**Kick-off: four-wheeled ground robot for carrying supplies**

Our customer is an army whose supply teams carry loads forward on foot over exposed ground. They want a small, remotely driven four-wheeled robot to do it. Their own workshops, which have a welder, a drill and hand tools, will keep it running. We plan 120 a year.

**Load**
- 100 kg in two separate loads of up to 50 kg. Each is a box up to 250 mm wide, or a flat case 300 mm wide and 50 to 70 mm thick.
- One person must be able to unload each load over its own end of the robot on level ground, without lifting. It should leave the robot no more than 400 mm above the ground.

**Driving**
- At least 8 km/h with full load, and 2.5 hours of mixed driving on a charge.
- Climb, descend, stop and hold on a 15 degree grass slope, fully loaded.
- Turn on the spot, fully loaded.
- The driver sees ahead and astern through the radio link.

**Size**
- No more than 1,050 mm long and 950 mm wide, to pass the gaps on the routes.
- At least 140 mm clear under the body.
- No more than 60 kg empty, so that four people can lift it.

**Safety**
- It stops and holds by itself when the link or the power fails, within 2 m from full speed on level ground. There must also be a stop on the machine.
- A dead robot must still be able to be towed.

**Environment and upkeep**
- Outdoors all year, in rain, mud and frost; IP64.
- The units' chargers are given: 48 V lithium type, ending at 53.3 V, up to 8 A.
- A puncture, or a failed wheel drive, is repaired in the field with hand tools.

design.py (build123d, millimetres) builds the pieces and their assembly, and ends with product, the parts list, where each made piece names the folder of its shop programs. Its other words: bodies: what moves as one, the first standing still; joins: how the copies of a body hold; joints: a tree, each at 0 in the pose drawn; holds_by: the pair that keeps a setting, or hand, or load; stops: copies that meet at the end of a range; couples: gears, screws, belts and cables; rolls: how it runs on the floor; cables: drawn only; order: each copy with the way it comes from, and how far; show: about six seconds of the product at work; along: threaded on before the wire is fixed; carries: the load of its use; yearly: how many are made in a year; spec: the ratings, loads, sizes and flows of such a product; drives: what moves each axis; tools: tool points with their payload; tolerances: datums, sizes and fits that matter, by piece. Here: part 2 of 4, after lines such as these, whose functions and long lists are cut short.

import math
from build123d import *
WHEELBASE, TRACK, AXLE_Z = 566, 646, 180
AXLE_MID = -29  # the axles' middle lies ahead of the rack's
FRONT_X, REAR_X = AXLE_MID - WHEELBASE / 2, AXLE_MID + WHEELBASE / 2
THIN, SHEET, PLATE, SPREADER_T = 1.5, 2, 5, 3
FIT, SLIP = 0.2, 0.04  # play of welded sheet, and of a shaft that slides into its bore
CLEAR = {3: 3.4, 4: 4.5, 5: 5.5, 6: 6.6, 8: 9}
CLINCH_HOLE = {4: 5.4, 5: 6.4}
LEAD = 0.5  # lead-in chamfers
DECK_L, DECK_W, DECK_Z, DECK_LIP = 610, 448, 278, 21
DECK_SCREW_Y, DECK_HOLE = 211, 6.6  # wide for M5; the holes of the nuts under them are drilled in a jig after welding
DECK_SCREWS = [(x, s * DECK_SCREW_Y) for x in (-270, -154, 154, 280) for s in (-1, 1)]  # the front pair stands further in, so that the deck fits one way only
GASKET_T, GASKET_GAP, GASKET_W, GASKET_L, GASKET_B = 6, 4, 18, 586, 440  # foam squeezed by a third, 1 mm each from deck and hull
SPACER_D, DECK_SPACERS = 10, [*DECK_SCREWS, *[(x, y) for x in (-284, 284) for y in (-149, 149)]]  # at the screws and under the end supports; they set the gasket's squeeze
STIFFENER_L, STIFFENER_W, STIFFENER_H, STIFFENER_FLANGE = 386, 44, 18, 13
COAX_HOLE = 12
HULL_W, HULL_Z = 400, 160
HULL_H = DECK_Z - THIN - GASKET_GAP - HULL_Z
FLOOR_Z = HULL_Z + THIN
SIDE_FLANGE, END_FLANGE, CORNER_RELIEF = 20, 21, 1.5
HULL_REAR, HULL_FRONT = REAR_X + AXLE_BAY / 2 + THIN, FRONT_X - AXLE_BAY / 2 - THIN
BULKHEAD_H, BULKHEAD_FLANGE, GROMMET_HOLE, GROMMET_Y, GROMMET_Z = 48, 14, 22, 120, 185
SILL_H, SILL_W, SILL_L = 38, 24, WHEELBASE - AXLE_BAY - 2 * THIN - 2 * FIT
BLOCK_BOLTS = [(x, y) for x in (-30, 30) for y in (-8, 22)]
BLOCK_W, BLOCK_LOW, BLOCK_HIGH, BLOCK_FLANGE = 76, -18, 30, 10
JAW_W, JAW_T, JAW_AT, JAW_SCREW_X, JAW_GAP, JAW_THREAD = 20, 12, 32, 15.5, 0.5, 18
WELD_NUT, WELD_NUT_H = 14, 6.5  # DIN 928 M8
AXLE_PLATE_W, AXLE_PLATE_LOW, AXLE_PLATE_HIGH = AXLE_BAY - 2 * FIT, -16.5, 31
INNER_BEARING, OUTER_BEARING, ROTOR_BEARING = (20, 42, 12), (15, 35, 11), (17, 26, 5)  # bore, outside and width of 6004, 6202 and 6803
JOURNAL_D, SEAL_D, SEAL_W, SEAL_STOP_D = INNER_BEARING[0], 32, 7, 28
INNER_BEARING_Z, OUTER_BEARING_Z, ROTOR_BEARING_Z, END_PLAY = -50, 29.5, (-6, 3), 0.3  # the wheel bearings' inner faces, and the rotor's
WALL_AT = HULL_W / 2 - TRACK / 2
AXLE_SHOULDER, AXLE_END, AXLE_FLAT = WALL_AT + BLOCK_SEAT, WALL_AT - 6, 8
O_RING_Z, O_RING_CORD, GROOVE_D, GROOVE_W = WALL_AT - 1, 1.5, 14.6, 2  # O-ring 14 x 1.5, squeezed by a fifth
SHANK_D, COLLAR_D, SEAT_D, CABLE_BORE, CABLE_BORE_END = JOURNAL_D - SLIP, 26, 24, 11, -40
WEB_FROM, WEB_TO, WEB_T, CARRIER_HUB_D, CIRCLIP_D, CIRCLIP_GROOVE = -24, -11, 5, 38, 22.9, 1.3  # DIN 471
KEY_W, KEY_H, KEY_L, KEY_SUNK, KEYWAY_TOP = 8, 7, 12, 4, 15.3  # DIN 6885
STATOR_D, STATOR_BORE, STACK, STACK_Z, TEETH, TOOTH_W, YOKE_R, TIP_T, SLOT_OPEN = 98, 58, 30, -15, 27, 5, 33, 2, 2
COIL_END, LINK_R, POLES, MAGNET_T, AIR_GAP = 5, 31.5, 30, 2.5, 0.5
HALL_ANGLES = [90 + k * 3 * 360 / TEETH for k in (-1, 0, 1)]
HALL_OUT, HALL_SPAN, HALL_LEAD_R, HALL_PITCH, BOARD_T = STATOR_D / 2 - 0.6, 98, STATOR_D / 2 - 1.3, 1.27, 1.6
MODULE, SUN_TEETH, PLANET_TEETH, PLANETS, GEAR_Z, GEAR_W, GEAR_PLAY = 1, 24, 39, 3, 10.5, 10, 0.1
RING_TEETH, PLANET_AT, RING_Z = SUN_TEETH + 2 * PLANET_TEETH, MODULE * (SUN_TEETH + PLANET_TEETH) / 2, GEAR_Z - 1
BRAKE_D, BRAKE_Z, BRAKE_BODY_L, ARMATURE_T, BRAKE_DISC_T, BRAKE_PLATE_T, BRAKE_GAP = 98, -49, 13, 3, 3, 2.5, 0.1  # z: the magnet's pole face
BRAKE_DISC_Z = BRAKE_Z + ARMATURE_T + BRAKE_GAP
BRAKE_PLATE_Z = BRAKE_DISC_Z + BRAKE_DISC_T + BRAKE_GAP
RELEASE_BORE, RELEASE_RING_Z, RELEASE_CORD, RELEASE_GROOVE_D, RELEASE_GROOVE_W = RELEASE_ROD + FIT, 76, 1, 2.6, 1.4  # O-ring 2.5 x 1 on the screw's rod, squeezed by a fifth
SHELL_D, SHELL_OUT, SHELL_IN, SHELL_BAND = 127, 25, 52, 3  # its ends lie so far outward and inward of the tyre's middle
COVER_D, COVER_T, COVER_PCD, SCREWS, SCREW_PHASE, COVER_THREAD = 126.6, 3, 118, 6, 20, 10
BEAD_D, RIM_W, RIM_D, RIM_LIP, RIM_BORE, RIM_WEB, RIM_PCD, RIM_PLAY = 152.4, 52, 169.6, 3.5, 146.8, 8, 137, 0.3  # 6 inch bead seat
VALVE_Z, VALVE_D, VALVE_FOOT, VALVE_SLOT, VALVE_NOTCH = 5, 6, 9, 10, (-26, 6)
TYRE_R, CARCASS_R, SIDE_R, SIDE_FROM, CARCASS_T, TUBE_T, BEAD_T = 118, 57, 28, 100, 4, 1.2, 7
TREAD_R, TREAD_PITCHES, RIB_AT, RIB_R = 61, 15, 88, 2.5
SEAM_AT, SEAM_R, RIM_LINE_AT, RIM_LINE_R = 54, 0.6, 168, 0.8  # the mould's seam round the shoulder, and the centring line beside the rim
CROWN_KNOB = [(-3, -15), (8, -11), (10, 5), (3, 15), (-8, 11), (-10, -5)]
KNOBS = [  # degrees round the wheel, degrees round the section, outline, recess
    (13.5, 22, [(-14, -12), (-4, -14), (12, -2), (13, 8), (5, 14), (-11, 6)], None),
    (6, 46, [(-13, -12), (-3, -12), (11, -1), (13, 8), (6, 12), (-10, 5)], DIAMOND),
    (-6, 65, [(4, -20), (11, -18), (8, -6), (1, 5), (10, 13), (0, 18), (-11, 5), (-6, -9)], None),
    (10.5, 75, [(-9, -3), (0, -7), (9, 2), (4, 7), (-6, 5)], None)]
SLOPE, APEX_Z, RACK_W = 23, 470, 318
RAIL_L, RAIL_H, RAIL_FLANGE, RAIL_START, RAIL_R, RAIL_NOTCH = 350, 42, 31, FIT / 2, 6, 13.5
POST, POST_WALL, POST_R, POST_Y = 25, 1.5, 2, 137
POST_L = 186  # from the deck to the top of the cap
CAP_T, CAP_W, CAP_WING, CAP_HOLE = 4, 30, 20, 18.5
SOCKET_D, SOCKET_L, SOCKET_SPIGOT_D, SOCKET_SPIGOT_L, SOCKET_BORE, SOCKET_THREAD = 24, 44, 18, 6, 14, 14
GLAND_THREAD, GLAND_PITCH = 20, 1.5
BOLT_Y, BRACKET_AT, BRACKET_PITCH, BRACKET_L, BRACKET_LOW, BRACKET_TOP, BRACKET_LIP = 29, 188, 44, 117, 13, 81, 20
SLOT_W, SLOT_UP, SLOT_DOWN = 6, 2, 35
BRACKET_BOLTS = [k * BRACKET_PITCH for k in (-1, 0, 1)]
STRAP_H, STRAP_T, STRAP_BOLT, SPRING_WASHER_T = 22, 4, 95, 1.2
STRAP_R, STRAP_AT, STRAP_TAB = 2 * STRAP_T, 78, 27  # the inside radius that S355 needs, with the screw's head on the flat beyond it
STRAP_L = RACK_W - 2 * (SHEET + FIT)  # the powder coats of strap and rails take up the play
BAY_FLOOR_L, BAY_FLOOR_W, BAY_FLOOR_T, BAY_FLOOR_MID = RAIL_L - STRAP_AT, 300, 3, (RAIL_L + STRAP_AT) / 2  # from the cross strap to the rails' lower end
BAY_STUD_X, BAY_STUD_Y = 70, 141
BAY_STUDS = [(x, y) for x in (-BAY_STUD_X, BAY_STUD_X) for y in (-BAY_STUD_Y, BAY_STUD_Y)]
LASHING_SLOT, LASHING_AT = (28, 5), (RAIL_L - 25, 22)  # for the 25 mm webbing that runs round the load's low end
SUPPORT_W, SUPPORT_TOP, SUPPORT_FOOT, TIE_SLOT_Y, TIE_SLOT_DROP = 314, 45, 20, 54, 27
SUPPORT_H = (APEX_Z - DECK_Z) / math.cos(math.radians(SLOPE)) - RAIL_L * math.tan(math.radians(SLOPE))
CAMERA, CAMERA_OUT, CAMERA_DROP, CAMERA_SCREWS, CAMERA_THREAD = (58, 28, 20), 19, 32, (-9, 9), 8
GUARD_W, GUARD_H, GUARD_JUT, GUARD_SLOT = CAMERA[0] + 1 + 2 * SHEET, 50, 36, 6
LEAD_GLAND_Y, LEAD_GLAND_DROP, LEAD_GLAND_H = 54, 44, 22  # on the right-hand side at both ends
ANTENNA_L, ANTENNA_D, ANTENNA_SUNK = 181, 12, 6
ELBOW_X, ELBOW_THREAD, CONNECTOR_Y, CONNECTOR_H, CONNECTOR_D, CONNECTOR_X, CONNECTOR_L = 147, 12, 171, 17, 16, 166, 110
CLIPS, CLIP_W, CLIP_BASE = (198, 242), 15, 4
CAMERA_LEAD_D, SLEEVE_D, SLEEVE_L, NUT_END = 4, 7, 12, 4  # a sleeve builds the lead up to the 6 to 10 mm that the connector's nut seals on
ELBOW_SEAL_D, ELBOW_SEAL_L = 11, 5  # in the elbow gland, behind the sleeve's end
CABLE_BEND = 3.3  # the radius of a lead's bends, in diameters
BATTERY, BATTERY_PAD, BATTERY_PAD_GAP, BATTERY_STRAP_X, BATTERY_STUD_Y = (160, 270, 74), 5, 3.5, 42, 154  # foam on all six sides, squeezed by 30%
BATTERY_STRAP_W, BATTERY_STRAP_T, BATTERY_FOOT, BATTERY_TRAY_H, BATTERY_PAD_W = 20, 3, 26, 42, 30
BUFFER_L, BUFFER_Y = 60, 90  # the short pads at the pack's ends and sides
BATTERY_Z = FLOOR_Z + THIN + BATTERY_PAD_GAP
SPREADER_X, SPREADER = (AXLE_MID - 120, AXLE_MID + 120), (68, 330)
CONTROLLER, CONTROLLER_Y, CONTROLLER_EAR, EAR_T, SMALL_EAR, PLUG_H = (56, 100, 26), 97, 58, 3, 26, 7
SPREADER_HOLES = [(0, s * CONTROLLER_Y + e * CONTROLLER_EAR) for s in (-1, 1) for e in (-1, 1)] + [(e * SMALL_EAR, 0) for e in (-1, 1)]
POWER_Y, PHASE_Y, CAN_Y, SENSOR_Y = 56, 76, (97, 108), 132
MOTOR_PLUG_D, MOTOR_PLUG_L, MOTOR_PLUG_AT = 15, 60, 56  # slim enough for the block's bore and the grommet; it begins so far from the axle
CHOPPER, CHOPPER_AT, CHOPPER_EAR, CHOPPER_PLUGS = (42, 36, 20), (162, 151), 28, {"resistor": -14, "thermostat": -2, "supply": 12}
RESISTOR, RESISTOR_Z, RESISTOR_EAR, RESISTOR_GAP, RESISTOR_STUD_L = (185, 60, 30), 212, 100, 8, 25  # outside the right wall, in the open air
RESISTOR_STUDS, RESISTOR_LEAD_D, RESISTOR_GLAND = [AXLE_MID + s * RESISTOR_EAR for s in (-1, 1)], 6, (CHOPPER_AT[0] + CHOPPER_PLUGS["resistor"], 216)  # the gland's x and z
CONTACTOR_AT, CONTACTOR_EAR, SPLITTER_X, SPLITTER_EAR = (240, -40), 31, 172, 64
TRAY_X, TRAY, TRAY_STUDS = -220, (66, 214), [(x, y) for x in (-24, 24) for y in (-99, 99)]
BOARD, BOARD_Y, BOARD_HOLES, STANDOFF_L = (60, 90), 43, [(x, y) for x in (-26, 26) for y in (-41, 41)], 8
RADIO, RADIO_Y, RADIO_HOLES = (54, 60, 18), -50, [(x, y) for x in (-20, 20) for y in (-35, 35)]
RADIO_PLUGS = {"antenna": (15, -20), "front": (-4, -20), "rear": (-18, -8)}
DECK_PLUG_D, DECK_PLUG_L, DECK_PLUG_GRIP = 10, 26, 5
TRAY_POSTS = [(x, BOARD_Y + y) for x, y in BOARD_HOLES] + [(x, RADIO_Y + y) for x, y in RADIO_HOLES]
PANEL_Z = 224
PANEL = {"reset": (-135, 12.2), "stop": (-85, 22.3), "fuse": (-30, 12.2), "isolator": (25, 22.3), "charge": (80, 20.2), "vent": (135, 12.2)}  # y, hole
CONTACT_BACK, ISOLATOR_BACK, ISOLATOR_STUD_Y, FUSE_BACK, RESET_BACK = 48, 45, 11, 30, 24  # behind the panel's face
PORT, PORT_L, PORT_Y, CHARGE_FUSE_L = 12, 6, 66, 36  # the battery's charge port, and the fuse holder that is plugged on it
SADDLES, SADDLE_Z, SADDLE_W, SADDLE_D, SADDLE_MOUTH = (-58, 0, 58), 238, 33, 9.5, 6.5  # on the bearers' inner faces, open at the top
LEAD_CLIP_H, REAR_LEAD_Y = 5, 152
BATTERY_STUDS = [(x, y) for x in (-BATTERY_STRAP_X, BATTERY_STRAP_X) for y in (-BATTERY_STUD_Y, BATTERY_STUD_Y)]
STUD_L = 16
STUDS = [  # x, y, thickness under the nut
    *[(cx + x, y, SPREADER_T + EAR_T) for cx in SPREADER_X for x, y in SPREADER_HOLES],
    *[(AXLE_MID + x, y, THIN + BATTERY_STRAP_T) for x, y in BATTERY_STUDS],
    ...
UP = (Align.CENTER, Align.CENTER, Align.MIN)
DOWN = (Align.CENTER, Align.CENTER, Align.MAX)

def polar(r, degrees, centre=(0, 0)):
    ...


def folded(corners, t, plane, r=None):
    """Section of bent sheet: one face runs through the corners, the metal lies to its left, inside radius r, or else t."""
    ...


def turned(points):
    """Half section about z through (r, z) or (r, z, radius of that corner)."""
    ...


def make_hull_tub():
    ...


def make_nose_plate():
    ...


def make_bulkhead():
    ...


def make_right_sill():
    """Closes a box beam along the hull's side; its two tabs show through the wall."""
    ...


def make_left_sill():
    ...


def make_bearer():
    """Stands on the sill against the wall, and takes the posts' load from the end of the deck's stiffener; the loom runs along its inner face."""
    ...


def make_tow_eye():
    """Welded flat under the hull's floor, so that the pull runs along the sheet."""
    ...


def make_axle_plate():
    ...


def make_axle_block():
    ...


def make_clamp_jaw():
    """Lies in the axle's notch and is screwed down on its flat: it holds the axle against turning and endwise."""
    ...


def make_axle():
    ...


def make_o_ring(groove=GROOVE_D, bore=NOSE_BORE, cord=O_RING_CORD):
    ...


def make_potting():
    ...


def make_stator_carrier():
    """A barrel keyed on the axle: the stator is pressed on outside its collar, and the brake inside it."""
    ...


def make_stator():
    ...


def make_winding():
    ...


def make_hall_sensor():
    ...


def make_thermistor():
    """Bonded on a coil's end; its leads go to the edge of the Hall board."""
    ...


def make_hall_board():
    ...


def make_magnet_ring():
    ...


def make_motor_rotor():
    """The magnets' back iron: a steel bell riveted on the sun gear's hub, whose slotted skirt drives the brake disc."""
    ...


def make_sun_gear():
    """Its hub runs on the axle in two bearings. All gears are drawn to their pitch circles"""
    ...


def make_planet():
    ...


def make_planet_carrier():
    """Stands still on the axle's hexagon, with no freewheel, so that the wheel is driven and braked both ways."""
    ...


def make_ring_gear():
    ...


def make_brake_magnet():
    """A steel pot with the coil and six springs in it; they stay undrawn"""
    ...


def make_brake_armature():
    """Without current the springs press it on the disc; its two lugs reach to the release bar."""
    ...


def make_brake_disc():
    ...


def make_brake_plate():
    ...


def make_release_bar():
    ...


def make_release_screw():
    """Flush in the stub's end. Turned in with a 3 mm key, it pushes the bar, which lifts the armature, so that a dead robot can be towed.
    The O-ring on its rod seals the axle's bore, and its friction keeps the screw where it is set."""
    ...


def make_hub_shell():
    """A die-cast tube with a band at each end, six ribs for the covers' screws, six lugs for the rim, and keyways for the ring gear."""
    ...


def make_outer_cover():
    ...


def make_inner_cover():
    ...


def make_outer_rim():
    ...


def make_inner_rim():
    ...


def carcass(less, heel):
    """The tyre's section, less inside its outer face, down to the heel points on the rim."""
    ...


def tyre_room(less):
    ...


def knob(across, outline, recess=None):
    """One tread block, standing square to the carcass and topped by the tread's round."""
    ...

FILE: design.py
def make_tyre():
    half = [Rot(0, 0, -along) * knob(across, outline, recess) for along, across, outline, recess in KNOBS]
    pitch = [knob(0, CROWN_KNOB), *half, *[Rot(180, 0, 0) * k for k in half]]
    with BuildPart() as tyre:
        revolve(carcass(0, [(RIM_D / 2 + 0.3, RIM_W / 2), (BEAD_D / 2 + 1, RIM_W / 2), (BEAD_D / 2, RIM_W / 2 - 1)]), Axis.Z)
        add([Rot(0, 0, k * 360 / TREAD_PITCHES) * block for k in range(TREAD_PITCHES) for block in pitch])
        side = polar(CARCASS_R - SIDE_R, SIDE_FROM, (TYRE_R, 0))
        rings = [(polar(CARCASS_R, RIB_AT, (TYRE_R, 0)), RIB_R), (polar(CARCASS_R, SEAM_AT, (TYRE_R, 0)), SEAM_R), (polar(SIDE_R, RIM_LINE_AT, side), RIM_LINE_R)]
        for (r, z), size in rings:
            with Locations((0, 0, -z), (0, 0, z)):
                Torus(r, size)
        revolve(tyre_room(0), Axis.Z, mode=Mode.SUBTRACT)
    return tyre.part


def make_inner_tube():
    with BuildPart() as tube:
        revolve(tyre_room(0), Axis.Z)
        revolve(tyre_room(TUBE_T), Axis.Z, mode=Mode.SUBTRACT)
        with Locations(Plane((BEAD_D / 2, 0, VALVE_Z), z_dir=(1, 0, 0))):
            Cylinder(VALVE_FOOT / 2 + 0.02, 4 * TUBE_T, mode=Mode.SUBTRACT)
    return tube.part


def make_valve():
    """A scooter tube's short valve, bent outward and to the side."""
    r = (SHELL_D + RIM_BORE) / 4
    foot = Plane((BEAD_D / 2 + TUBE_T, 0, VALVE_Z), z_dir=(1, 0, 0))
    knee, tip = Vector(r, 0, 24), Vector(*polar(r + 0.5, -17), 40)
    with BuildPart() as valve:
        with BuildLine() as stem:
            FilletPolyline(foot.origin, (r, 0, VALVE_Z), knee, tip, radius=VALVE_D)
        with BuildSketch(foot):
            Circle(VALVE_D / 2)
        sweep(path=stem.line)
        with Locations(foot):  # vulcanised into the tube
            Cylinder(VALVE_D, 1.5, align=UP)
            Cylinder(VALVE_FOOT / 2, TUBE_T + 2.5, align=DOWN)
        with Locations(Plane(tip, z_dir=tip - knee)):
            Cylinder(3.8, 9)
    return valve.part


def make_inner_ring(bore, d, width):
    with BuildPart() as ring:
        Cylinder(bore / 2 + (d - bore) / 6, width, align=UP)
        Hole(bore / 2)
    return ring.part


def make_outer_ring(bore, d, width):
    with BuildPart() as ring:
        Cylinder(d / 2, width, align=UP)
        chamfer(ring.edges().filter_by(GeomType.CIRCLE), 0.3)
        Hole(bore / 2 + (d - bore) / 6 + 0.3)
    return ring.part


def make_shaft_seal(shaft):
    out, lip = SEAL_D / 2, shaft / 2
    with BuildPart() as seal:
        revolve(turned([(out, 0), (out, SEAL_W), (lip + 0.5, SEAL_W), (lip + 0.5, 3), (lip - 0.2, 2), (lip + 0.6, 1), (lip + 2, 1), (lip + 2, SEAL_W - 2), (out - 1.5, SEAL_W - 2), (out - 1.5, 0)]), Axis.Z)
    return seal.part


def make_key():
    with BuildPart() as key:
        with BuildSketch():
            SlotOverall(KEY_L, KEY_W)
        extrude(amount=KEY_H)
    return key.part


def make_circlip():
    with BuildPart() as clip:
        with BuildSketch():
            with Locations((0, -0.5)):
                Circle(CIRCLIP_D / 2 + 2.5)
            Circle(CIRCLIP_D / 2, mode=Mode.SUBTRACT)
            Rectangle(3, SEAT_D, align=(Align.CENTER, Align.MIN), mode=Mode.SUBTRACT)
        extrude(amount=CIRCLIP_GROOVE - 0.1)
    return clip.part


# ======== Deck and rack
def make_deck():
    x, y, bend = DECK_L / 2, DECK_W / 2, 2 * THIN
    relief = bend + CORNER_RELIEF
    with BuildPart() as deck:
        for plane, half, length, lip in ((Plane.YZ, y, x, x), (Plane.XZ, x, y, y - THIN - FIT)):
            section = folded([(half, -DECK_LIP), (half, 0), (-half, 0), (-half, -DECK_LIP)], THIN, plane)
            extrude(section, length - relief, both=True)
            with BuildPart():  # under their bends the lips meet at the corners
                extrude(section, lip, both=True)
                split(bisect_by=Plane.XY.offset(-bend), keep=Keep.BOTTOM)
        with Locations(*DECK_SCREWS):
            Hole(DECK_HOLE / 2, THIN)
        with Locations((0, -POST_Y)):
            Hole(COAX_HOLE / 2, THIN)
        with Locations(*[(s * ELBOW_X, s * CONNECTOR_Y) for s in (-1, 1)]):
            Hole(ELBOW_THREAD / 2 + 0.1, THIN)
        with Locations(*[(s * at, s * CONNECTOR_Y) for s in (-1, 1) for at in CLIPS]):
            Hole(CLINCH_HOLE[4] / 2, THIN)
    return deck.part


def make_deck_stiffener():
    x, end = STIFFENER_W / 2, STIFFENER_W / 2 + STIFFENER_FLANGE
    with BuildPart() as hat:
        extrude(folded([(-end, -THIN), (-x, -THIN), (-x, -STIFFENER_H), (x, -STIFFENER_H), (x, -THIN), (end, -THIN)], THIN, Plane.XZ), STIFFENER_L / 2, both=True)
        with Locations((0, -POST_Y)):
            Hole(GROMMET_HOLE / 2)
    return hat.part


def make_deck_gasket():
    with BuildPart() as gasket:
        with BuildSketch():
            RectangleRounded(GASKET_L, GASKET_B, 4)
            RectangleRounded(GASKET_L - 2 * GASKET_W, GASKET_B - 2 * GASKET_W, 4, mode=Mode.SUBTRACT)
            with Locations(*DECK_SPACERS):
                Circle(SPACER_D / 2, mode=Mode.SUBTRACT)
        extrude(amount=GASKET_T)
    return gasket.part


def square_tube():
    with BuildSketch() as section:
        RectangleRounded(POST, POST, POST_R)
        RectangleRounded(POST - 2 * POST_WALL, POST - 2 * POST_WALL, POST_R - POST_WALL, mode=Mode.SUBTRACT)
    return section.sketch


def make_post():
    with BuildPart() as post:
        extrude(square_tube(), POST_L - CAP_T)
    return post.part


def make_post_cap():
    """A saddle on the post: its wings lie under the two rails, out to their webs."""
    knee = (APEX_Z - DECK_Z - POST_L) / math.tan(math.radians(SLOPE))
    x, z = polar(CAP_WING, -SLOPE, (knee, 0))
    with BuildPart() as cap:
        extrude(folded([(x, z), (knee, 0), (-knee, 0), (-x, z)], CAP_T, Plane.XZ.offset(POST / 2)), CAP_W, dir=(0, 1, 0))
        Hole(CAP_HOLE / 2)
    return cap.part


def make_cross_member():
    with BuildPart() as member:
        extrude(square_tube(), POST_Y - POST / 2, both=True)
        with Locations(Plane.ZX.offset(POST / 2)):  # vent
            Hole(2, POST_WALL)
    return member.part


def socket_section():
    out, spigot, thread, bore = SOCKET_D / 2, SOCKET_SPIGOT_D / 2, GLAND_THREAD / 2, SOCKET_BORE / 2
    return [(thread, SOCKET_L), (out - 0.3, SOCKET_L), (out, SOCKET_L - 0.3), (out, 0), (spigot, 0), (spigot, LEAD - SOCKET_SPIGOT_L), (spigot - LEAD, -SOCKET_SPIGOT_L), (bore, -SOCKET_SPIGOT_L),
            (bore, SOCKET_L - SOCKET_THREAD - 4), (thread - GLAND_PITCH / 2, SOCKET_L - SOCKET_THREAD - 4), (thread - GLAND_PITCH / 2, SOCKET_L - SOCKET_THREAD), (thread, SOCKET_L - SOCKET_THREAD)]


def make_post_socket():
    with BuildPart() as socket:
        revolve(turned(socket_section()), Axis.Z)
    return socket.part


def make_rail():
    with BuildPart() as rail:
        extrude(folded([(0, -RAIL_FLANGE), (0, 0), (RAIL_H, 0)][::-1], SHEET, Plane.YZ.offset(-RAIL_H)), RAIL_L + RAIL_H)
        fillet(rail.edges().filter_by(Axis.Z).group_by(Axis.Y)[-1], RAIL_R)
        split(bisect_by=Plane((RAIL_START, 0, 0), z_dir=(*polar(1, SLOPE), 0)))  # mitred, to meet the other bay's rail at the ridge
        with Locations(*[(BRACKET_AT + x, BOLT_Y) for x in BRACKET_BOLTS]):  # tapped, so that the screws stand as studs
            Hole(5 / 2)
        with Locations((STRAP_BOLT, BOLT_Y)):
            Hole(CLEAR[5] / 2)
        with BuildSketch():  # the lashing strap's slot
            with Locations(LASHING_AT):
                SlotOverall(*LASHING_SLOT, rotation=90)
        extrude(amount=-SHEET, mode=Mode.SUBTRACT)
        with BuildSketch(Plane.ZX):  # room for the post's socket, and the bay floor's studs
            with Locations((POST_Y - RACK_W / 2 - RAIL_FLANGE / 2, 0)):
                SlotCenterToCenter(RAIL_FLANGE, 2 * RAIL_NOTCH)
            with Locations(*[(BAY_STUD_Y - RACK_W / 2, BAY_FLOOR_MID + x) for x in (-BAY_STUD_X, BAY_STUD_X)]):
                Circle(CLEAR[5] / 2)
        extrude(amount=SHEET, mode=Mode.SUBTRACT)
    return rail.part


def make_mirrored_rail():
    with BuildPart() as rail:
        add(make_rail())
        mirror(about=Plane.XY, mode=Mode.REPLACE)
    return rail.part


def make_end_support():
    """In the rail's axes, from the rail's lower end."""
    foot = polar(SUPPORT_FOOT, 180 + SLOPE, (0, -SUPPORT_H))
    with BuildPart() as support:
        extrude(folded([foot, (0, -SUPPORT_H), (0, 0), (-SUPPORT_TOP, 0)], SHEET, Plane.XY), SUPPORT_W / 2, both=True)
        with BuildSketch(Plane.YZ):
            with Locations((-LEAD_GLAND_DROP, -LEAD_GLAND_Y)):
                Circle(ELBOW_THREAD / 2 + 0.1)
            with Locations((-TIE_SLOT_DROP, -TIE_SLOT_Y), (-TIE_SLOT_DROP, TIE_SLOT_Y)):
                SlotOverall(9, 5)
        extrude(amount=-SHEET, mode=Mode.SUBTRACT)
    return support.part


def make_mirrored_support():
    with BuildPart() as support:
        add(make_end_support())
        mirror(about=Plane.XY, mode=Mode.REPLACE)
    return support.part


def camera_plane(side=1):
    """The camera's middle in the end support's axes, against one cheek of its guard: z looks level, and x points to the lead's gland."""
    return Plane((CAMERA_OUT, -CAMERA_DROP, side * (GUARD_W / 2 - SHEET - CAMERA[0] / 2)), x_dir=(0, 0, -side), z_dir=(*polar(1, SLOPE), 0))


def make_camera_guard():
    """In the end support's axes. Its cheeks carry the rails' slope on past the camera, so that a load slides over them; the two screws in either set it level."""
    half = GUARD_W / 2
    screws = [camera_plane().from_local_coords((0, y, 0)) for y in CAMERA_SCREWS]
    with BuildPart() as guard:
        extrude(folded([(GUARD_JUT, half), (0, half), (0, -half), (GUARD_JUT, -half)], SHEET, Plane.XZ), GUARD_H)
        fillet(guard.edges().filter_by(Axis.Z).group_by(Axis.X)[-1], 4)
        with BuildSketch():
            with Locations(*[(p.X, p.Y) for p in screws]):
                Circle(CLEAR[4] / 2)
            with Locations((GUARD_JUT, -CAMERA_DROP)):  # the lead slides in from the front
                SlotCenterToCenter(2 * (GUARD_JUT - CAMERA_OUT), GUARD_SLOT)
        extrude(amount=half, both=True, mode=Mode.SUBTRACT)
    return guard.part


def make_bracket():
    with BuildPart() as bracket:
        extrude(folded([(BRACKET_LOW, SHEET), (BRACKET_TOP, SHEET), (BRACKET_TOP, SHEET - BRACKET_LIP)][::-1], SHEET, Plane.YZ), BRACKET_L / 2, both=True)
        fillet(bracket.edges().filter_by(Axis.Z).group_by(Axis.Y)[0], 4)
        fillet(bracket.edges().filter_by(Axis.Y).group_by(Axis.Z)[0], 2)
        with BuildSketch():
            with Locations(*[(x, BOLT_Y + (SLOT_DOWN - SLOT_UP) / 2) for x in BRACKET_BOLTS]):
                SlotCenterToCenter(SLOT_UP + SLOT_DOWN, SLOT_W, rotation=90)
        extrude(amount=SHEET, mode=Mode.SUBTRACT)
    return bracket.part


def make_bay_floor():
    """Lies on the rails' flanges and carries boxes that are narrower than the gap between these."""
    with BuildPart() as floor:
        with BuildSketch():
            RectangleRounded(BAY_FLOOR_L, BAY_FLOOR_W, 5)
            with Locations(*BAY_STUDS):  # for flush clinch studs
                Circle(5 / 2, mode=Mode.SUBTRACT)
        extrude(amount=BAY_FLOOR_T)
    return floor.part


def make_cross_strap():
    half = STRAP_L / 2
    with BuildPart() as strap:
        extrude(folded([(STRAP_TAB, half), (0, half), (0, -half), (STRAP_TAB, -half)], STRAP_T, Plane.XZ, STRAP_R), STRAP_H / 2, both=True)
        fillet(strap.edges().filter_by(Axis.Z).group_by(Axis.X)[-1], 5)
        with Locations((STRAP_BOLT - STRAP_AT, 0)):
            Hole(CLEAR[5] / 2)
    return strap.part


# ======== Fittings on the deck
def make_antenna():
    r = ANTENNA_D / 2
    with BuildPart() as antenna:
        revolve(turned([(0, -ANTENNA_SUNK), (r, -ANTENNA_SUNK), (r, 28), (3, 72), (2.4, ANTENNA_L - 13), (3.5, ANTENNA_L - 12), (3.5, ANTENNA_L, 1.5), (0, ANTENNA_L)]), Axis.Z)
    return antenna.part


def make_antenna_gland():
    with BuildPart() as gland:
        revolve(turned([(0, -9), (GLAND_THREAD / 2, -9), (GLAND_THREAD / 2, 19), (11.5, 19), (11.5, 24, 3), (0, 24)]), Axis.Z)
        for z, height in ((0, 5), (7, 13)):
            with BuildSketch(Plane.XY.offset(z)):
                RegularPolygon(12, 6, major_radius=False)
                Circle(13.3, mode=Mode.INTERSECT)
            extrude(amount=height)
        Hole(ANTENNA_D / 2)
    return gland.part


def make_post_plug():
    with BuildPart() as plug:
        revolve(turned([(0, -9), (GLAND_THREAD / 2, -9), (GLAND_THREAD / 2, 0), (12, 0), (12, 3), (9.5, 3), (9, 13, 3), (0, 13)]), Axis.Z)
    return plug.part


def make_elbow_gland():
    """Drawn tight, with the seal behind its mouth closed on the lead."""
    with BuildPart() as elbow:
        for d, mode in ((17, Mode.ADD), (SLEEVE_D, Mode.SUBTRACT)):
            if mode == Mode.SUBTRACT:
                Cylinder(ELBOW_THREAD / 2, 8, align=DOWN)
                for z, height in ((0, 4), (5.5, 8)):  # the foot's hexagon, and the body's
                    with BuildSketch(Plane.XY.offset(z)):
                        RegularPolygon(9.5, 6, major_radius=False)
                    extrude(amount=height)
                with Locations(Plane.YZ.offset(12) * Pos(0, CONNECTOR_H)):  # the collar at the mouth
                    Cylinder(9.2, 2, align=DOWN)
            with BuildLine(Plane.XZ) as way:
                FilletPolyline((0, 0 if mode == Mode.ADD else -9), (0, CONNECTOR_H), (12 if mode == Mode.ADD else 13, CONNECTOR_H), radius=10)
            with BuildSketch(Plane(way.line @ 0, z_dir=way.line % 0)):
                Circle(d / 2)
            sweep(path=way.line, mode=mode)
        with Locations(Plane.YZ.offset(CONNECTOR_X + NUT_END - SLEEVE_L - ELBOW_X) * Pos(0, CONNECTOR_H)):  # the seal
            Cylinder(ELBOW_SEAL_D / 2, ELBOW_SEAL_L, align=DOWN)
        with BuildLine(Plane.XZ) as lead:
            FilletPolyline((0, 0), (0, CONNECTOR_H), (CONNECTOR_X - ELBOW_X, CONNECTOR_H), radius=CABLE_BEND * CAMERA_LEAD_D)
        with BuildSketch():
            Circle(CAMERA_LEAD_D / 2)
        sweep(path=lead.line, mode=Mode.SUBTRACT)
    return elbow.part


def make_clip():
    r = CONNECTOR_D / 2
    with BuildPart() as clip:
        with BuildSketch(Plane.YZ):
            Trapezoid(24, CONNECTOR_H, 85, align=(Align.CENTER, Align.MIN))
            with Locations((0, CONNECTOR_H)):
                Circle(r + 2)
                Circle(r, mode=Mode.SUBTRACT)
                Rectangle(CONNECTOR_D - 1.2, CONNECTOR_D, align=(Align.CENTER, Align.MIN), mode=Mode.SUBTRACT)
        extrude(amount=CLIP_W / 2, both=True)
        with Locations((0, 0, CONNECTOR_H)):
            CounterBoreHole(CLEAR[4] / 2, 4.2, CONNECTOR_H - CLIP_BASE)
    return clip.part


def make_connector_socket():
    r = CONNECTOR_D / 2
    with BuildPart() as socket:
        revolve(turned([(0, NUT_END), (6.5, NUT_END), (6.5, 18), (r, 18), (r, 43), (9.5, 43), (9.5, 48), (r, 48), (r, 60), (5, 60), (5, 52), (0, 52)]), Axis.Z)
    return socket.part


def make_connector_plug():
    r = CONNECTOR_D / 2
    with BuildPart() as plug:
        revolve(turned([(0, 52), (5, 52), (5, 60), (r, 60), (r, CONNECTOR_L - 18), (6.5, CONNECTOR_L - 18), (6.5, CONNECTOR_L - NUT_END), (0, CONNECTOR_L - NUT_END)]), Axis.Z)
    return plug.part


def make_connector_ring():
    with BuildPart() as ring:
        revolve(turned([(CONNECTOR_D / 2, 52), (10.5, 52, 1), (10.5, 68, 1), (CONNECTOR_D / 2, 68)]), Axis.Z)
        with Locations((0, 0, 60)):
            with PolarLocations(11.2, 10):
                Cylinder(1.3, 16, mode=Mode.SUBTRACT)
    return ring.part


def make_connector_seal():
    with BuildPart() as seal:
        revolve(turned([(CONNECTOR_D / 2, 48), (9.7, 48, 0.8), (9.7, 50, 0.8), (CONNECTOR_D / 2, 50)]), Axis.Z)
    return seal.part


def make_connector_nut():
    """Drawn tight, with its seal closed on the lead's sleeve."""
    with BuildPart() as nut:
        revolve(turned([(SLEEVE_D / 2, 0), (6, 0), (9.3, 5, 4), (9.3, 18), (6.5, 18), (6.5, NUT_END), (SLEEVE_D / 2, NUT_END)]), Axis.Z)
        with Locations((0, 0, 12)):
            with PolarLocations(10.1, 8):
                Cylinder(1.4, 12, mode=Mode.SUBTRACT)
    return nut.part


def make_camera():
    """Looks along z; two M4 holes in one side, and the lead leaves the other."""
    width, height, depth = CAMERA
    with BuildPart() as camera:
        with BuildSketch():
            RectangleRounded(width, height, 3)
        extrude(amount=depth / 2, both=True)
        fillet(camera.faces().sort_by(Axis.Z)[-1].edges(), 2)
        with Locations((0, 0, depth / 2)):
            Cylinder(9, 3, align=UP)
        with Locations((0, 0, depth / 2 + 3)):
            Hole(7, 2)
        with Locations(*[Plane((-width / 2, y, 0), z_dir=(-1, 0, 0)) for y in CAMERA_SCREWS]):
            Hole(4 / 2, CAMERA_THREAD)
    return camera.part


def make_lead_gland(lead):
    """Drawn tight, with its seal closed on a lead of that diameter."""
    with BuildPart() as gland:
        revolve(turned([(0, -8), (ELBOW_THREAD / 2, -8), (ELBOW_THREAD / 2, 5.5), (8.35, 5.5), (8.35, 17, 3), (6, LEAD_GLAND_H), (0, LEAD_GLAND_H)]), Axis.Z)
        with BuildSketch():
            RegularPolygon(7.5, 6, major_radius=False)
        extrude(amount=3.5)
        Hole(lead / 2 + 0.05)
    return gland.part


# ======== Battery and electrics
def make_battery_tray():
    x = BATTERY[0] / 2 + BATTERY_PAD_GAP + THIN
    with BuildPart() as tray:
        extrude(folded([(-x, BATTERY_TRAY_H), (-x, 0), (x, 0), (x, BATTERY_TRAY_H)], THIN, Plane.XZ), BATTERY_STUD_Y + 10, both=True)
        fillet(tray.edges().filter_by(Axis.X).group_by(Axis.Z)[-1], 5)
        with Locations(*BATTERY_STUDS):
            Hole(3)
    return tray.part


def make_battery_pad():
    with BuildPart() as pad:
        with BuildSketch():
            RectangleRounded(BATTERY_PAD_W, BATTERY[1] - 6, 5)
        extrude(amount=BATTERY_PAD)
    return pad.part


def make_battery_buffer():
    with BuildPart() as pad:
        with BuildSketch():
            RectangleRounded(BATTERY_PAD_W, BUFFER_L, 5)
        extrude(amount=BATTERY_PAD)
    return pad.part


def make_battery_strap():
    """Bears on the pack only through foam, which is wider than itself."""
    y, top = BATTERY[1] / 2 + BATTERY_PAD_GAP, BATTERY[2] + 2 * BATTERY_PAD_GAP
    with BuildPart() as strap:
        extrude(folded([(-y - BATTERY_FOOT, 0), (-y, 0), (-y, top), (y, top), (y, 0), (y + BATTERY_FOOT, 0)], BATTERY_STRAP_T, Plane.YZ), BATTERY_STRAP_W / 2, both=True)
        with Locations((0, -BATTERY_STUD_Y), (0, BATTERY_STUD_Y)):
            Hole(CLEAR[6] / 2)
    return strap.part


def make_heat_spreader():
    with BuildPart() as spreader:
        with BuildSketch():
            RectangleRounded(*SPREADER, 5)
            with Locations(*SPREADER_HOLES):
                Circle(3, mode=Mode.SUBTRACT)
        extrude(amount=SPREADER_T)
    return spreader.part


def make_electronics_tray():
    with BuildPart() as tray:
        with BuildSketch():
            RectangleRounded(*TRAY, 5)
            with Locations(*TRAY_STUDS):
                Circle(3, mode=Mode.SUBTRACT)
            with Locations(*TRAY_POSTS):
                Circle(2.1, mode=Mode.SUBTRACT)
        extrude(amount=SHEET)
    return tray.part


def make_control_board():
    with BuildPart() as board:
        with BuildSketch():
            RectangleRounded(*BOARD, 3)
            with Locations(*BOARD_HOLES):
                Circle(1.6, mode=Mode.SUBTRACT)
        extrude(amount=BOARD_T)
    return board.part


def cased(size, ears, plugs, hole=6, corner=3):
    """A unit in a case: its foot has a hole at each of ears, and plugs (x, y, length, width) stand on its top."""
    with BuildPart() as unit:
        with BuildSketch():
            RectangleRounded(size[0], size[1], corner)
        extrude(amount=size[2])
        fillet(unit.faces().sort_by(Axis.Z)[-1].edges(), 1)
        with BuildSketch():
            RectangleRounded(max(2 * max(x for x, _ in ears) + 2.3 * hole, 20), max(2 * max(y for _, y in ears) + 2.3 * hole, 20), 3)
        extrude(amount=EAR_T)
        with Locations(*ears):
            Hole(hole / 2)
        for x, y, length, width in plugs:
            with Locations((x, y, size[2])):
                Box(length, width, PLUG_H, align=UP)
    return unit.part


def make_controller():
    plugs = [(0, POWER_Y, 16, 8), (0, CAN_Y[0], 10, 6), (0, CAN_Y[1], 10, 6), (0, PHASE_Y, 21, 8), (0, SENSOR_Y, 14, 6)]
    with BuildPart() as controller:
        add(cased(CONTROLLER, [(0, -CONTROLLER_EAR), (0, CONTROLLER_EAR)], [(x, y - CONTROLLER_Y, a, b) for x, y, a, b in plugs]))
        with Locations(*[(s * CONTROLLER[0] / 2, 0, z) for s in (-1, 1) for z in (6, 11, 16, 21)]):
            Box(6, CONTROLLER[1], 2.5, mode=Mode.SUBTRACT)
    return controller.part


def make_converter():
    return cased((36, 52, 20), [(-SMALL_EAR, 0), (SMALL_EAR, 0)], [(8, 0, 8, 20), (-8, 16, 8, 12)])


def make_fuse_holder():
    return cased((30, 52, 18), [(-SMALL_EAR, 0), (SMALL_EAR, 0)], [(0, -12, 12, 12), (0, 12, 12, 12)])


def make_contactor():
    return cased((44, 44, 32), [(0, -CONTACTOR_EAR), (0, CONTACTOR_EAR)], [(0, -10, 11, 11), (0, 10, 11, 11), (13, 0, 6, 10)], corner=20)


def make_chopper():
    plugs = [(CHOPPER_PLUGS["resistor"], 0, 10, 20), (CHOPPER_PLUGS["thermostat"], 0, 6, 8), (CHOPPER_PLUGS["supply"], 0, 9, 16)]
    return cased(CHOPPER, [(-CHOPPER_EAR, 0), (CHOPPER_EAR, 0)], plugs, hole=CLEAR[5])


def make_resistor():
    with BuildPart() as resistor:
        add(cased(RESISTOR, [(-RESISTOR_EAR, 0), (RESISTOR_EAR, 0)], []))
        with Locations((0, 0, RESISTOR[2])):
            with GridLocations(0, 7, 1, 7):
                Box(RESISTOR[0], 3.5, 3, align=DOWN, mode=Mode.SUBTRACT)
    return resistor.part


def make_motor_plug():
    """On the motor's cable; a flat on its nose keys it."""
    r, half = MOTOR_PLUG_D / 2, MOTOR_PLUG_L / 2
    with BuildPart() as plug:
        revolve(turned([(0, 0), (r - 2, 0), (r, 10), (r, half), (r - 2, half), (r - 2, half + 10), (0, half + 10)]), Axis.Z)
        with Locations((r - 3, 0, half)):
            Box(r, 2 * r, half, align=(Align.MIN, Align.CENTER, Align.MIN), mode=Mode.SUBTRACT)
    return plug.part


def make_motor_socket():
    with BuildPart() as socket:
        with Locations((0, 0, MOTOR_PLUG_L)):
            Cylinder(MOTOR_PLUG_D / 2, MOTOR_PLUG_L / 2, align=DOWN)
        add(make_motor_plug(), mode=Mode.SUBTRACT)
    return socket.part


def make_cable_clip(d, height, foot):
    """Self-adhesive; holds a lead or plug of diameter d along x, at that height."""
    r, wall = d / 2, foot / 10
    with BuildPart() as clip:
        Box(foot, foot, wall, align=UP)
        with BuildSketch(Plane.YZ):
            Rectangle(3 * wall, height, align=(Align.CENTER, Align.MIN))
            with Locations((0, height)):
                Circle(r + wall)
                Circle(r, mode=Mode.SUBTRACT)
                Rectangle(d - 1.2, d, align=(Align.CENTER, Align.MIN), mode=Mode.SUBTRACT)
        extrude(amount=3 * wall, both=True)
    return clip.part


def make_distribution_block():
    plugs = [(x, y, 14, 9) for x in (-9, 9) for y in (-45, 45)] + [(9, 26, 14, 9), (9, -15, 12, 12), (-9, 28, 12, 12), (-9, -3, 6, 6)]
    return cased((40, 110, 18), [(0, -SPLITTER_EAR), (0, SPLITTER_EAR)], plugs)


def make_radio():
    with BuildPart() as radio:
        add(cased(RADIO, RADIO_HOLES, [(0, 20, 14, 6)], hole=CLEAR[3]))
        with Locations(*[(x, y, RADIO[2]) for x, y in RADIO_PLUGS.values()]):  # SMA for the antenna, M8 for the cameras
            Cylinder(DECK_PLUG_D / 2 - 1, PLUG_H, align=UP)
    return radio.part


def make_deck_plug():
    """Ends one of the deck's leads; its knurled ring is screwed on the radio's socket."""
    r = DECK_PLUG_D / 2
    with BuildPart() as plug:
        revolve(turned([(r - 1, 0), (r, 0), (r, 10), (r - 1, 11), (3, DECK_PLUG_L), (0, DECK_PLUG_L), (0, DECK_PLUG_GRIP), (r - 1, DECK_PLUG_GRIP)]), Axis.Z)
    return plug.part


def make_battery():
    with BuildPart() as battery:
        Box(*BATTERY, align=UP)
        fillet(battery.edges(), 4)
        with Locations(*[(BATTERY[0] / 2, y, PANEL_Z - BATTERY_Z) for y in (-12, 28)]):
            Box(2 * PORT_L, 14, 12)
        with Locations(Plane((BATTERY[0] / 2, PORT_Y, PANEL_Z - BATTERY_Z), z_dir=(1, 0, 0))):
            Cylinder(PORT / 2, PORT_L, align=UP)
        with Locations((-BATTERY[0] / 2, CAN_Y[0], PANEL_Z - BATTERY_Z)):  # the protection board's CAN socket
            Box(2 * PORT_L, 10, 6)
    return battery.part


def make_charge_fuse():
    r = PORT / 2
    with BuildPart() as holder:
        revolve(turned([(r, 0), (r + 1.5, 0), (r + 1.5, CHARGE_FUSE_L - 8), (4, CHARGE_FUSE_L), (0, CHARGE_FUSE_L), (0, PORT_L), (r, PORT_L)]), Axis.Z)
    return holder.part


def make_stop_button():
    with BuildPart() as button:
        revolve(turned([(0, -24), (10, -24), (10, -14), (11, -14), (11, 0), (15, 0), (15, 8), (9, 8), (9, 16), (20, 18), (20, 28, 6), (0, 30)]), Axis.Z)
    return button.part


def make_stop_contact():
    with BuildPart() as contact:
        with BuildSketch(Plane.XY.offset(-CONTACT_BACK)):
            RectangleRounded(37, 30, 2)
        extrude(amount=CONTACT_BACK - 16)
        with Locations((0, 0, -16)):
            Hole(10, 8)
    return contact.part


def make_reset_button():
    with BuildPart() as button:
        revolve(turned([(0, -RESET_BACK), (5, -RESET_BACK), (5, -10), (6, -10), (6, 0), (8.5, 0), (8.5, 3, 1), (4.5, 3), (4.5, 5, 1), (0, 5)]), Axis.Z)
    return button.part


def make_isolator():
    with BuildPart() as isolator:
        revolve(turned([(0, -33), (21, -33, 3), (21, -THIN), (11, -THIN), (11, 16), (5, 16), (5, 7.2), (8, 7.2), (8, 3.8), (5, 3.8), (5, 2), (0, 2)]), Axis.Z)
        with Locations((0, 0, 7)):  # the key's pin comes in by this slot, and is turned into the groove
            Box(3.4, 15.6, 9, align=UP, mode=Mode.SUBTRACT)
        with Locations(*[(0, s * ISOLATOR_STUD_Y, -ISOLATOR_BACK) for s in (-1, 1)]):
            Cylinder(4, ISOLATOR_BACK - 33, align=UP)
    return isolator.part


def make_isolator_key():
    with BuildPart() as key:
        with BuildSketch(Plane.XY.offset(16)):
            SlotOverall(44, 12)
        extrude(amount=18)
        with Locations((0, 0, 2)):
            Cylinder(5, 14, align=UP)
        with Locations((0, 0, 5.5)):
            Box(15, 3, 3)
    return key.part


def make_panel_fuse():
    with BuildPart() as holder:
        revolve(turned([(0, -FUSE_BACK), (5, -FUSE_BACK), (5, -10), (6, -10), (6, 0), (8, 0), (8, 12, 1.5), (0, 12)]), Axis.Z)
    return holder.part


def make_saddle():
    """Stands on the bearer, with z inward and y up. The loom is laid in from above, along x, and stays under the lip."""
    middle = 2 + SADDLE_D / 2
    with BuildPart() as saddle:
        Box(20, SADDLE_W + 3, 2, align=UP)
        with BuildSketch(Plane.YZ):
            with Locations((0, middle)):
                RectangleRounded(SADDLE_W + 3, SADDLE_D + 3, 3)
                RectangleRounded(SADDLE_W, SADDLE_D, 1.5, mode=Mode.SUBTRACT)
            with Locations((0, 2)):
                Rectangle(SADDLE_W, SADDLE_MOUTH, align=(Align.MIN, Align.MIN), mode=Mode.SUBTRACT)
        extrude(amount=4, both=True)
    return saddle.part


def make_charge_socket():
    with BuildPart() as socket:
        revolve(turned([(0, -22), (8, -22), (8, -12), (10, -12), (10, 0), (13.5, 0), (13.5, 3), (12, 3), (12, 15, 2), (0, 15)]), Axis.Z)
    return socket.part

def make_vent():
    with BuildPart() as vent:
        revolve(turned([(2.5, 3), (2.5, -9), (6, -9), (6, 0), (9, 0), (9, 7, 2), (0, 7), (0, 3)]), Axis.Z)
    return vent.part


def make_grommet(hole=GROMMET_HOLE):
    """Pushed in along z, its smaller lip first."""
    r, lip, barb = hole / 2, 0.6 * hole, 0.56 * hole
    with BuildPart() as grommet:
        revolve(turned([(r - 2, -2), (lip, -2, 1), (lip, 0), (r, 0), (r, THIN), (barb, THIN), (barb, THIN + 2, 1), (r - 2, THIN + 2)]), Axis.Z)
    return grommet.part


# ======== Fasteners
def make_screw(d, length, head, height, key, dome=False):
    with BuildPart() as screw:
        crown = [(head / 2, 0.4), (0.36 * head, 0.72 * height, 0.4 * head), (0.22 * head, height)] if dome else [(head / 2, 0.9 * height), (0.45 * head, height)]
        revolve(turned([(0, -length), (0.38 * d, -length), (d / 2, 0.12 * d - length), (d / 2, 0), (head / 2, 0), *crown, (0, height)]), Axis.Z)
        with BuildSketch(Plane.XY.offset(height)):
            RegularPolygon(key / 2, 6, major_radius=False)
        extrude(amount=-0.55 * height, mode=Mode.SUBTRACT)
    return screw.part


def make_nut(d, flats, height, collar=0):
    with BuildPart() as nut:
        with BuildSketch():
            RegularPolygon(flats / 2, 6, major_radius=False)
        extrude(amount=height)
        revolve(turned([(0, 0), (flats / 2, 0), (0.58 * flats, 0.1 * d), (0.58 * flats, height - 0.1 * d), (flats / 2, height), (0, height)]), Axis.Z, mode=Mode.INTERSECT)
        if collar:
            with Locations((0, 0, height)):
                Cone(0.47 * flats, 0.4 * flats, collar, align=UP)
        Hole(d / 2)
    return nut.part


def make_flange_nut():
    with BuildPart() as nut:
        add(make_nut(5, 8, 5.4, 1.7))
        Cylinder(5.9, 1, align=UP)
        Hole(2.5)
    return nut.part


def make_wing_nut():
    with BuildPart() as nut:
        Cone(5, 4, 6.5, align=UP)
        with BuildSketch(Plane.XZ) as wings:
            Polygon((4, 2.3), (9.5, 6), (12.5, 11.5), (8.5, 13), (3, 6.5), align=None)
            mirror(about=Plane.YZ)
        extrude(amount=1, both=True)
        Hole(2.5)
    return nut.part


def make_sleeve(bore, d, height):
    with BuildPart() as sleeve:
        Cylinder(d / 2, height, align=UP)
        Hole(bore / 2)
    return sleeve.part


def make_clinch_nut(d, body):
    with BuildPart() as nut:
        revolve(turned([(d / 2, -0.9), (CLINCH_HOLE[d] / 2, -0.9), (CLINCH_HOLE[d] / 2, 0), (body / 2, 0), (body / 2, 2), (d / 2, 2)]), Axis.Z)
    return nut.part


def make_weld_nut():
    with BuildPart() as nut:
        with BuildSketch():
            RectangleRounded(WELD_NUT, WELD_NUT, 1.5)
        extrude(amount=WELD_NUT_H)
        Hole(8 / 2)
    return nut.part


def make_stud(length):
    with BuildPart() as stud:
        Cylinder(2.5, length, align=UP)
        chamfer(stud.edges().sort_by(Axis.Z)[-1], 0.6)
    return stud.part


# ======== Where things stand
WHEELS = {  # x, side, turn of the wheel and of its tyre as drawn
    "front left": (FRONT_X, -1, 180, 6), "front right": (FRONT_X, 1, 0, 6), "rear left": (REAR_X, -1, -3, 23), "rear right": (REAR_X, 1, 180, 6)}
HUBS = [Plane((x, s * TRACK / 2, AXLE_Z), x_dir=(-s, 0, 0), z_dir=(0, s, 0)).location for x, s, *_ in WHEELS.values()]
ROTORS = [hub * Rot(0, 0, w[2]) for hub, w in zip(HUBS, WHEELS.values())]
STACKED = Pos(0, 0, STACK_Z)
PLANET_PINS = {f"{name} planet {k + 1}": hub * Rot(0, 0, k * 360 / PLANETS) * Pos(PLANET_AT, 0, GEAR_Z) for name, hub in zip(WHEELS, HUBS) for k in range(PLANETS)}
WALLS = [hub * Pos(0, 0, WALL_AT) for hub in HUBS]
JAWS = [Pos(x, s * (HULL_W / 2 + JAW_AT), AXLE_Z + AXLE_FLAT) for x, s, *_ in WHEELS.values()]
FLIP, ENDS = Rot(180, 0, 0), [Rot(0, 0, 0), Rot(0, 0, 180)]  # rear, front
DOWNHILL = Vector(math.cos(math.radians(SLOPE)), 0, -math.sin(math.radians(SLOPE)))
BAYS = [end * Plane((0, 0, APEX_Z), x_dir=DOWNHILL, z_dir=(0, -1, 0)).location for end in ENDS]
SIDES = [Rot(0, turn, 0) * Pos(0, 0, RACK_W / 2) for turn in (0, 180)]
BRACKETS = [bay * Pos(BRACKET_AT, 0) * side for bay in BAYS for side in SIDES]
STRAP_BOLTS = [bay * Pos(STRAP_BOLT, BOLT_Y) * side for bay in BAYS for side in SIDES]
WING_TURNS = [-40, -10, -35, 0, 30, 60, 0, 40, 80, -50, 25, -55]
SUPPORTS = [bay * Pos(RAIL_L, 0) for bay in BAYS]
BAY_FLOORS = [bay * Pos(BAY_FLOOR_MID, SHEET) * Rot(-90, 0, 0) for bay in BAYS]  # z up from the flanges
TOW_EYES = [Pos(x, 0, HULL_Z) * end for x, end in zip((HULL_REAR, HULL_FRONT), ENDS)]
CAMERAS = [support * camera_plane(s).location for support, s in zip(SUPPORTS, (1, -1))]
LEAD_GLANDS = [support * Pos(-SHEET, -LEAD_GLAND_DROP, -s * LEAD_GLAND_Y) * Rot(0, -90, 0) for support, s in zip(SUPPORTS, (1, -1))]
CONNECTORS = [end * Pos(CONNECTOR_X, CONNECTOR_Y, DECK_Z + CONNECTOR_H) * Rot(0, 90, 0) for end in ENDS]
CLIP_SEATS = [end * Pos(x, CONNECTOR_Y, DECK_Z) for end in ENDS for x in CLIPS]
ELBOWS = [end * Pos(ELBOW_X, CONNECTOR_Y, DECK_Z) for end in ENDS]
BULKHEADS = [Pos(FRONT_X + AXLE_PLATE_W / 2, 0, FLOOR_Z), Pos(REAR_X - AXLE_PLATE_W / 2, 0, FLOOR_Z) * Rot(0, 0, 180)]  # set against the axle plates
GROMMETS = [*[place * Pos(0, s * GROMMET_Y, GROMMET_Z - FLOOR_Z) * Rot(0, 90, 0) for place in BULKHEADS for s in (-1, 1)], Pos(0, -POST_Y, DECK_Z - THIN - STIFFENER_H)]
INWARD = [math.copysign(1, AXLE_MID - x) for x, *_ in WHEELS.values()]
MOTOR_PLUGS = [Pos(x + inward * MOTOR_PLUG_AT, s * GROMMET_Y, GROMMET_Z) * Rot(0, 90 * inward, 0) for inward, (x, s, *_) in zip(INWARD, WHEELS.values())]
PLUG_CLIPS = [Pos(x + inward * (MOTOR_PLUG_AT + 0.75 * MOTOR_PLUG_L), s * GROMMET_Y, FLOOR_Z) for inward, (x, s, *_) in zip(INWARD, WHEELS.values())]
RIGHT_WALL = Plane((0, HULL_W / 2, 0), x_dir=(1, 0, 0), z_dir=(0, 1, 0)).location  # z outward, y down
RESISTOR_SEATS = [RIGHT_WALL * Pos(x, -RESISTOR_Z) for x in RESISTOR_STUDS]
RESISTOR_ENTRY = RIGHT_WALL * Pos(RESISTOR_GLAND[0], -RESISTOR_GLAND[1])
CONNECTOR_ENDS = [place * end for place in CONNECTORS for end in (Pos(), Pos(0, 0, CONNECTOR_L) * FLIP)]
STRAP_XS = [AXLE_MID + s * BATTERY_STRAP_X for s in (-1, 1)]
BATTERY_PADS = [*[Pos(x, 0, FLOOR_Z + THIN) for x in STRAP_XS], *[Pos(x, 0, BATTERY_Z + BATTERY[2] + BATTERY_PAD_GAP) * FLIP for x in STRAP_XS]]  # in the tray, under the straps
BUFFERS = [*[Pos(AXLE_MID + s * (BATTERY[0] / 2 + BATTERY_PAD_GAP), e * BUFFER_Y, FLOOR_Z + BATTERY_TRAY_H - BATTERY_PAD_W / 2 - 2) * Rot(0, -90 * s, 0) for s in (-1, 1) for e in (-1, 1)],
           *[Pos(x, s * (BATTERY[1] / 2 + BATTERY_PAD_GAP), BATTERY_Z + BATTERY[2] / 2) * Rot(90 * s, 0, 0) for x in STRAP_XS for s in (-1, 1)]]  # on the tray's walls, in the straps' legs
ON_PANEL = {name: Pos(HULL_REAR, y, PANEL_Z) * Rot(0, 90, 0) for name, (y, _) in PANEL.items()}
BEHIND = Pos(0, 0, -THIN) * FLIP
SPREADER_Z, TRAY_Z, POST_TOP = FLOOR_Z + SPREADER_T, FLOOR_Z + STANDOFF_L, DECK_Z + POST_L + SOCKET_L
DECK_PLUGS = {name: Pos(TRAY_X + x, RADIO_Y + y, TRAY_Z + RADIO[2] + PLUG_H - DECK_PLUG_GRIP) for name, (x, y) in RADIO_PLUGS.items()}

if __name__ == "__main__":
    axle_plate, axle_block, clamp_jaw, bulkhead, grommet = make_axle_plate(), make_axle_block(), make_clamp_jaw(), make_bulkhead(), make_grommet()
    axle, key, circlip, carrier, stator, winding = make_axle(), make_key(), make_circlip(), make_stator_carrier(), make_stator(), make_winding()
    potting, hall_sensor, hall_board, thermistor, magnet_ring, shell = make_potting(), make_hall_sensor(), make_hall_board(), make_thermistor(), make_magnet_ring(), make_hub_shell()
    bell, sun, planet, spider, ring_gear = make_motor_rotor(), make_sun_gear(), make_planet(), make_planet_carrier(), make_ring_gear()
    brake_magnet, armature, brake_disc, brake_plate = make_brake_magnet(), make_brake_armature(), make_brake_disc(), make_brake_plate()
    release_bar, release_screw, outer_cover, inner_cover = make_release_bar(), make_release_screw(), make_outer_cover(), make_inner_cover()
    release_ring = make_o_ring(RELEASE_GROOVE_D, RELEASE_BORE, RELEASE_CORD)
    cone_6004, cone_6202, cone_6803 = [make_inner_ring(*size) for size in (INNER_BEARING, OUTER_BEARING, ROTOR_BEARING)]
    cup_6004, cup_6202, cup_6803 = [make_outer_ring(*size) for size in (INNER_BEARING, OUTER_BEARING, ROTOR_BEARING)]
    inner_seal, outer_seal = make_shaft_seal(JOURNAL_D), make_shaft_seal(OUTER_BEARING[0])
    outer_rim, inner_rim, tyre, tube, valve = make_outer_rim(), make_inner_rim(), make_tyre(), make_inner_tube(), make_valve()
    post, post_cap, socket, rail, mirrored_rail = make_post(), make_post_cap(), make_post_socket(), make_rail(), make_mirrored_rail()
    bracket, strap, camera, elbow, clip = make_bracket(), make_cross_strap(), make_camera(), make_elbow_gland(), make_clip()
    bearer, guard, lead_gland, o_ring = make_bearer(), make_camera_guard(), make_lead_gland(CAMERA_LEAD_D), make_o_ring()
    conn_socket, conn_plug, conn_ring, conn_nut = make_connector_socket(), make_connector_plug(), make_connector_ring(), make_connector_nut()
    conn_seal, sleeve, deck_plug, lead_clip = make_connector_seal(), make_sleeve(CAMERA_LEAD_D, SLEEVE_D, SLEEVE_L), make_deck_plug(), make_cable_clip(CAMERA_LEAD_D, LEAD_CLIP_H, 14)
    battery_strap, buffer, spreader, controller = make_battery_strap(), make_battery_buffer(), make_heat_spreader(), make_controller()
    motor_plug, motor_socket, plug_clip = make_motor_plug(), make_motor_socket(), make_cable_clip(MOTOR_PLUG_D, GROMMET_Z - FLOOR_Z, 20)
    m3x6, m4x10, m5x20 = make_screw(3, 6, 5.5, 3, 2.5), make_screw(4, 10, 7, 4, 3), make_screw(5, 20, 8.5, 5, 4)
    m6x25, m8x25 = make_screw(6, 25, 10, 6, 5), make_screw(8, 25, 13, 8, 6)
    button4x8, (button5x10, button5x16) = make_screw(4, 8, 7.6, 2.2, 2.5, True), [make_screw(5, length, 9.5, 2.75, 3, True) for length in (10, 16)]
    lock_nut, wing_nut, nut12, nut20, nut22 = make_nut(5, 8, 4.7, 1.5), make_wing_nut(), make_nut(12, 17, 5), make_nut(20, 26, 5), make_nut(22, 28, 5)
    weld_nut, flange_nut, spacer, saddle, pad = make_weld_nut(), make_flange_nut(), make_sleeve(5.3, SPACER_D, GASKET_GAP), make_saddle(), make_battery_pad()
    washer5, standoff, long_spacer = make_sleeve(5.3, 11, SPRING_WASHER_T), make_sleeve(3, 4.2, STANDOFF_L), make_sleeve(5.3, SPACER_D, RESISTOR_GAP)
    clinch4, clinch5, stud, long_stud = make_clinch_nut(4, 7.9), make_clinch_nut(5, 8.7), make_stud(STUD_L), make_stud(RESISTOR_STUD_L)
    bay_floor, tow_eye = make_bay_floor(), make_tow_eye()
    circle = lambda pcd: [Rot(0, 0, SCREW_PHASE + k * 360 / SCREWS) * Pos(pcd / 2, 0) for k in range(SCREWS)]
    inboard, outboard = Pos(0, 0, INNER_BEARING_Z - INNER_BEARING[2]), Pos(0, 0, OUTER_BEARING_Z)
    bracket_bolts = [place * Pos(x, BOLT_Y) for place in BRACKETS for x in BRACKET_BOLTS]
    inside_wall = Pos(0, 0, -THIN - PLATE)

    assembly = Compound(children=[
        Pos(0, 0, HULL_Z) * make_hull_tub(),  # Hull tub-1
        Pos(0, 0, HULL_Z) * make_nose_plate(),  # Nose plate-1
        *[place * tow_eye for place in TOW_EYES],  # Tow eye
        *[place * bulkhead for place in BULKHEADS],  # Bulkhead
        Pos(AXLE_MID, HULL_W / 2 - THIN, FLOOR_Z) * make_right_sill(),  # Right sill-1
        Pos(AXLE_MID, THIN - HULL_W / 2, FLOOR_Z) * Rot(0, 0, 180) * make_left_sill(),  # Left sill-1
        *[end * Pos(0, HULL_W / 2 - THIN, FLOOR_Z + SILL_H) * bearer for end in ENDS],  # Bearer
        *[wall * inside_wall * axle_plate for wall in WALLS],  # Axle plate
        *[wall * inside_wall * Pos(x, y) * FLIP * weld_nut for wall in WALLS for x, y in BLOCK_BOLTS],  # Weld nut
        *[Pos(x, y, HULL_Z) * stud for x, y, _ in STUDS],  # Floor stud
        *[place * Pos(0, 0, -THIN) * long_stud for place in RESISTOR_SEATS],  # Wall stud
        *[Pos(x, y, HULL_Z + HULL_H) * BEHIND * clinch5 for x, y in DECK_SCREWS],  # Hull clinch nut
        *[place * grommet for place in GROMMETS],  # Grommet
        *[wall * axle_block for wall in WALLS],  # Axle block
        *[wall * Pos(x, y, BLOCK_FLANGE) * m8x25 for wall in WALLS for x, y in BLOCK_BOLTS],  # Block screw with thread lock
        *[place * clamp_jaw for place in JAWS],  # Axle clamp
        *[place * Pos(s * JAW_SCREW_X, 0, JAW_T) * m6x25 for place in JAWS for s in (-1, 1)],  # Clamp screw with thread lock
        *[hub * Pos(0, 0, O_RING_Z) * o_ring for hub in HUBS],  # Axle O-ring
        *[hub * axle for hub in HUBS],  # Axle
        *[hub * Plane.ZX.offset(SEAT_D / 2 - KEY_SUNK).location * Pos((WEB_FROM + WEB_TO) / 2, 0) * key for hub in HUBS],  # Key
        *[hub * potting for hub in HUBS],  # Cable potting
        *[hub * carrier for hub in HUBS],  # Stator carrier
        *[hub * Pos(0, 0, WEB_TO + 0.05) * circlip for hub in HUBS],  # Circlip
        *[hub * STACKED * stator for hub in HUBS],  # Stator
        *[hub * STACKED * winding for hub in HUBS],  # Winding
        *[hub * STACKED * Rot(0, 0, a) * hall_sensor for hub in HUBS for a in HALL_ANGLES],  # Hall sensor
        *[hub * STACKED * Rot(0, 180, 0) * Pos(0, 0, STACK / 2 + COIL_END) * hall_board for hub in HUBS],  # Hall board
        *[hub * STACKED * thermistor for hub in HUBS],  # Thermistor
        *[hub * Pos(0, 0, BRAKE_Z) * brake_magnet for hub in HUBS],  # Brake magnet
        *[hub * Pos(0, 0, BRAKE_Z) * armature for hub in HUBS],  # Brake armature
        *[hub * Pos(0, 0, BRAKE_DISC_Z) * brake_disc for hub in HUBS],  # Brake disc
        *[hub * Pos(0, 0, BRAKE_PLATE_Z) * brake_plate for hub in HUBS],  # Brake plate
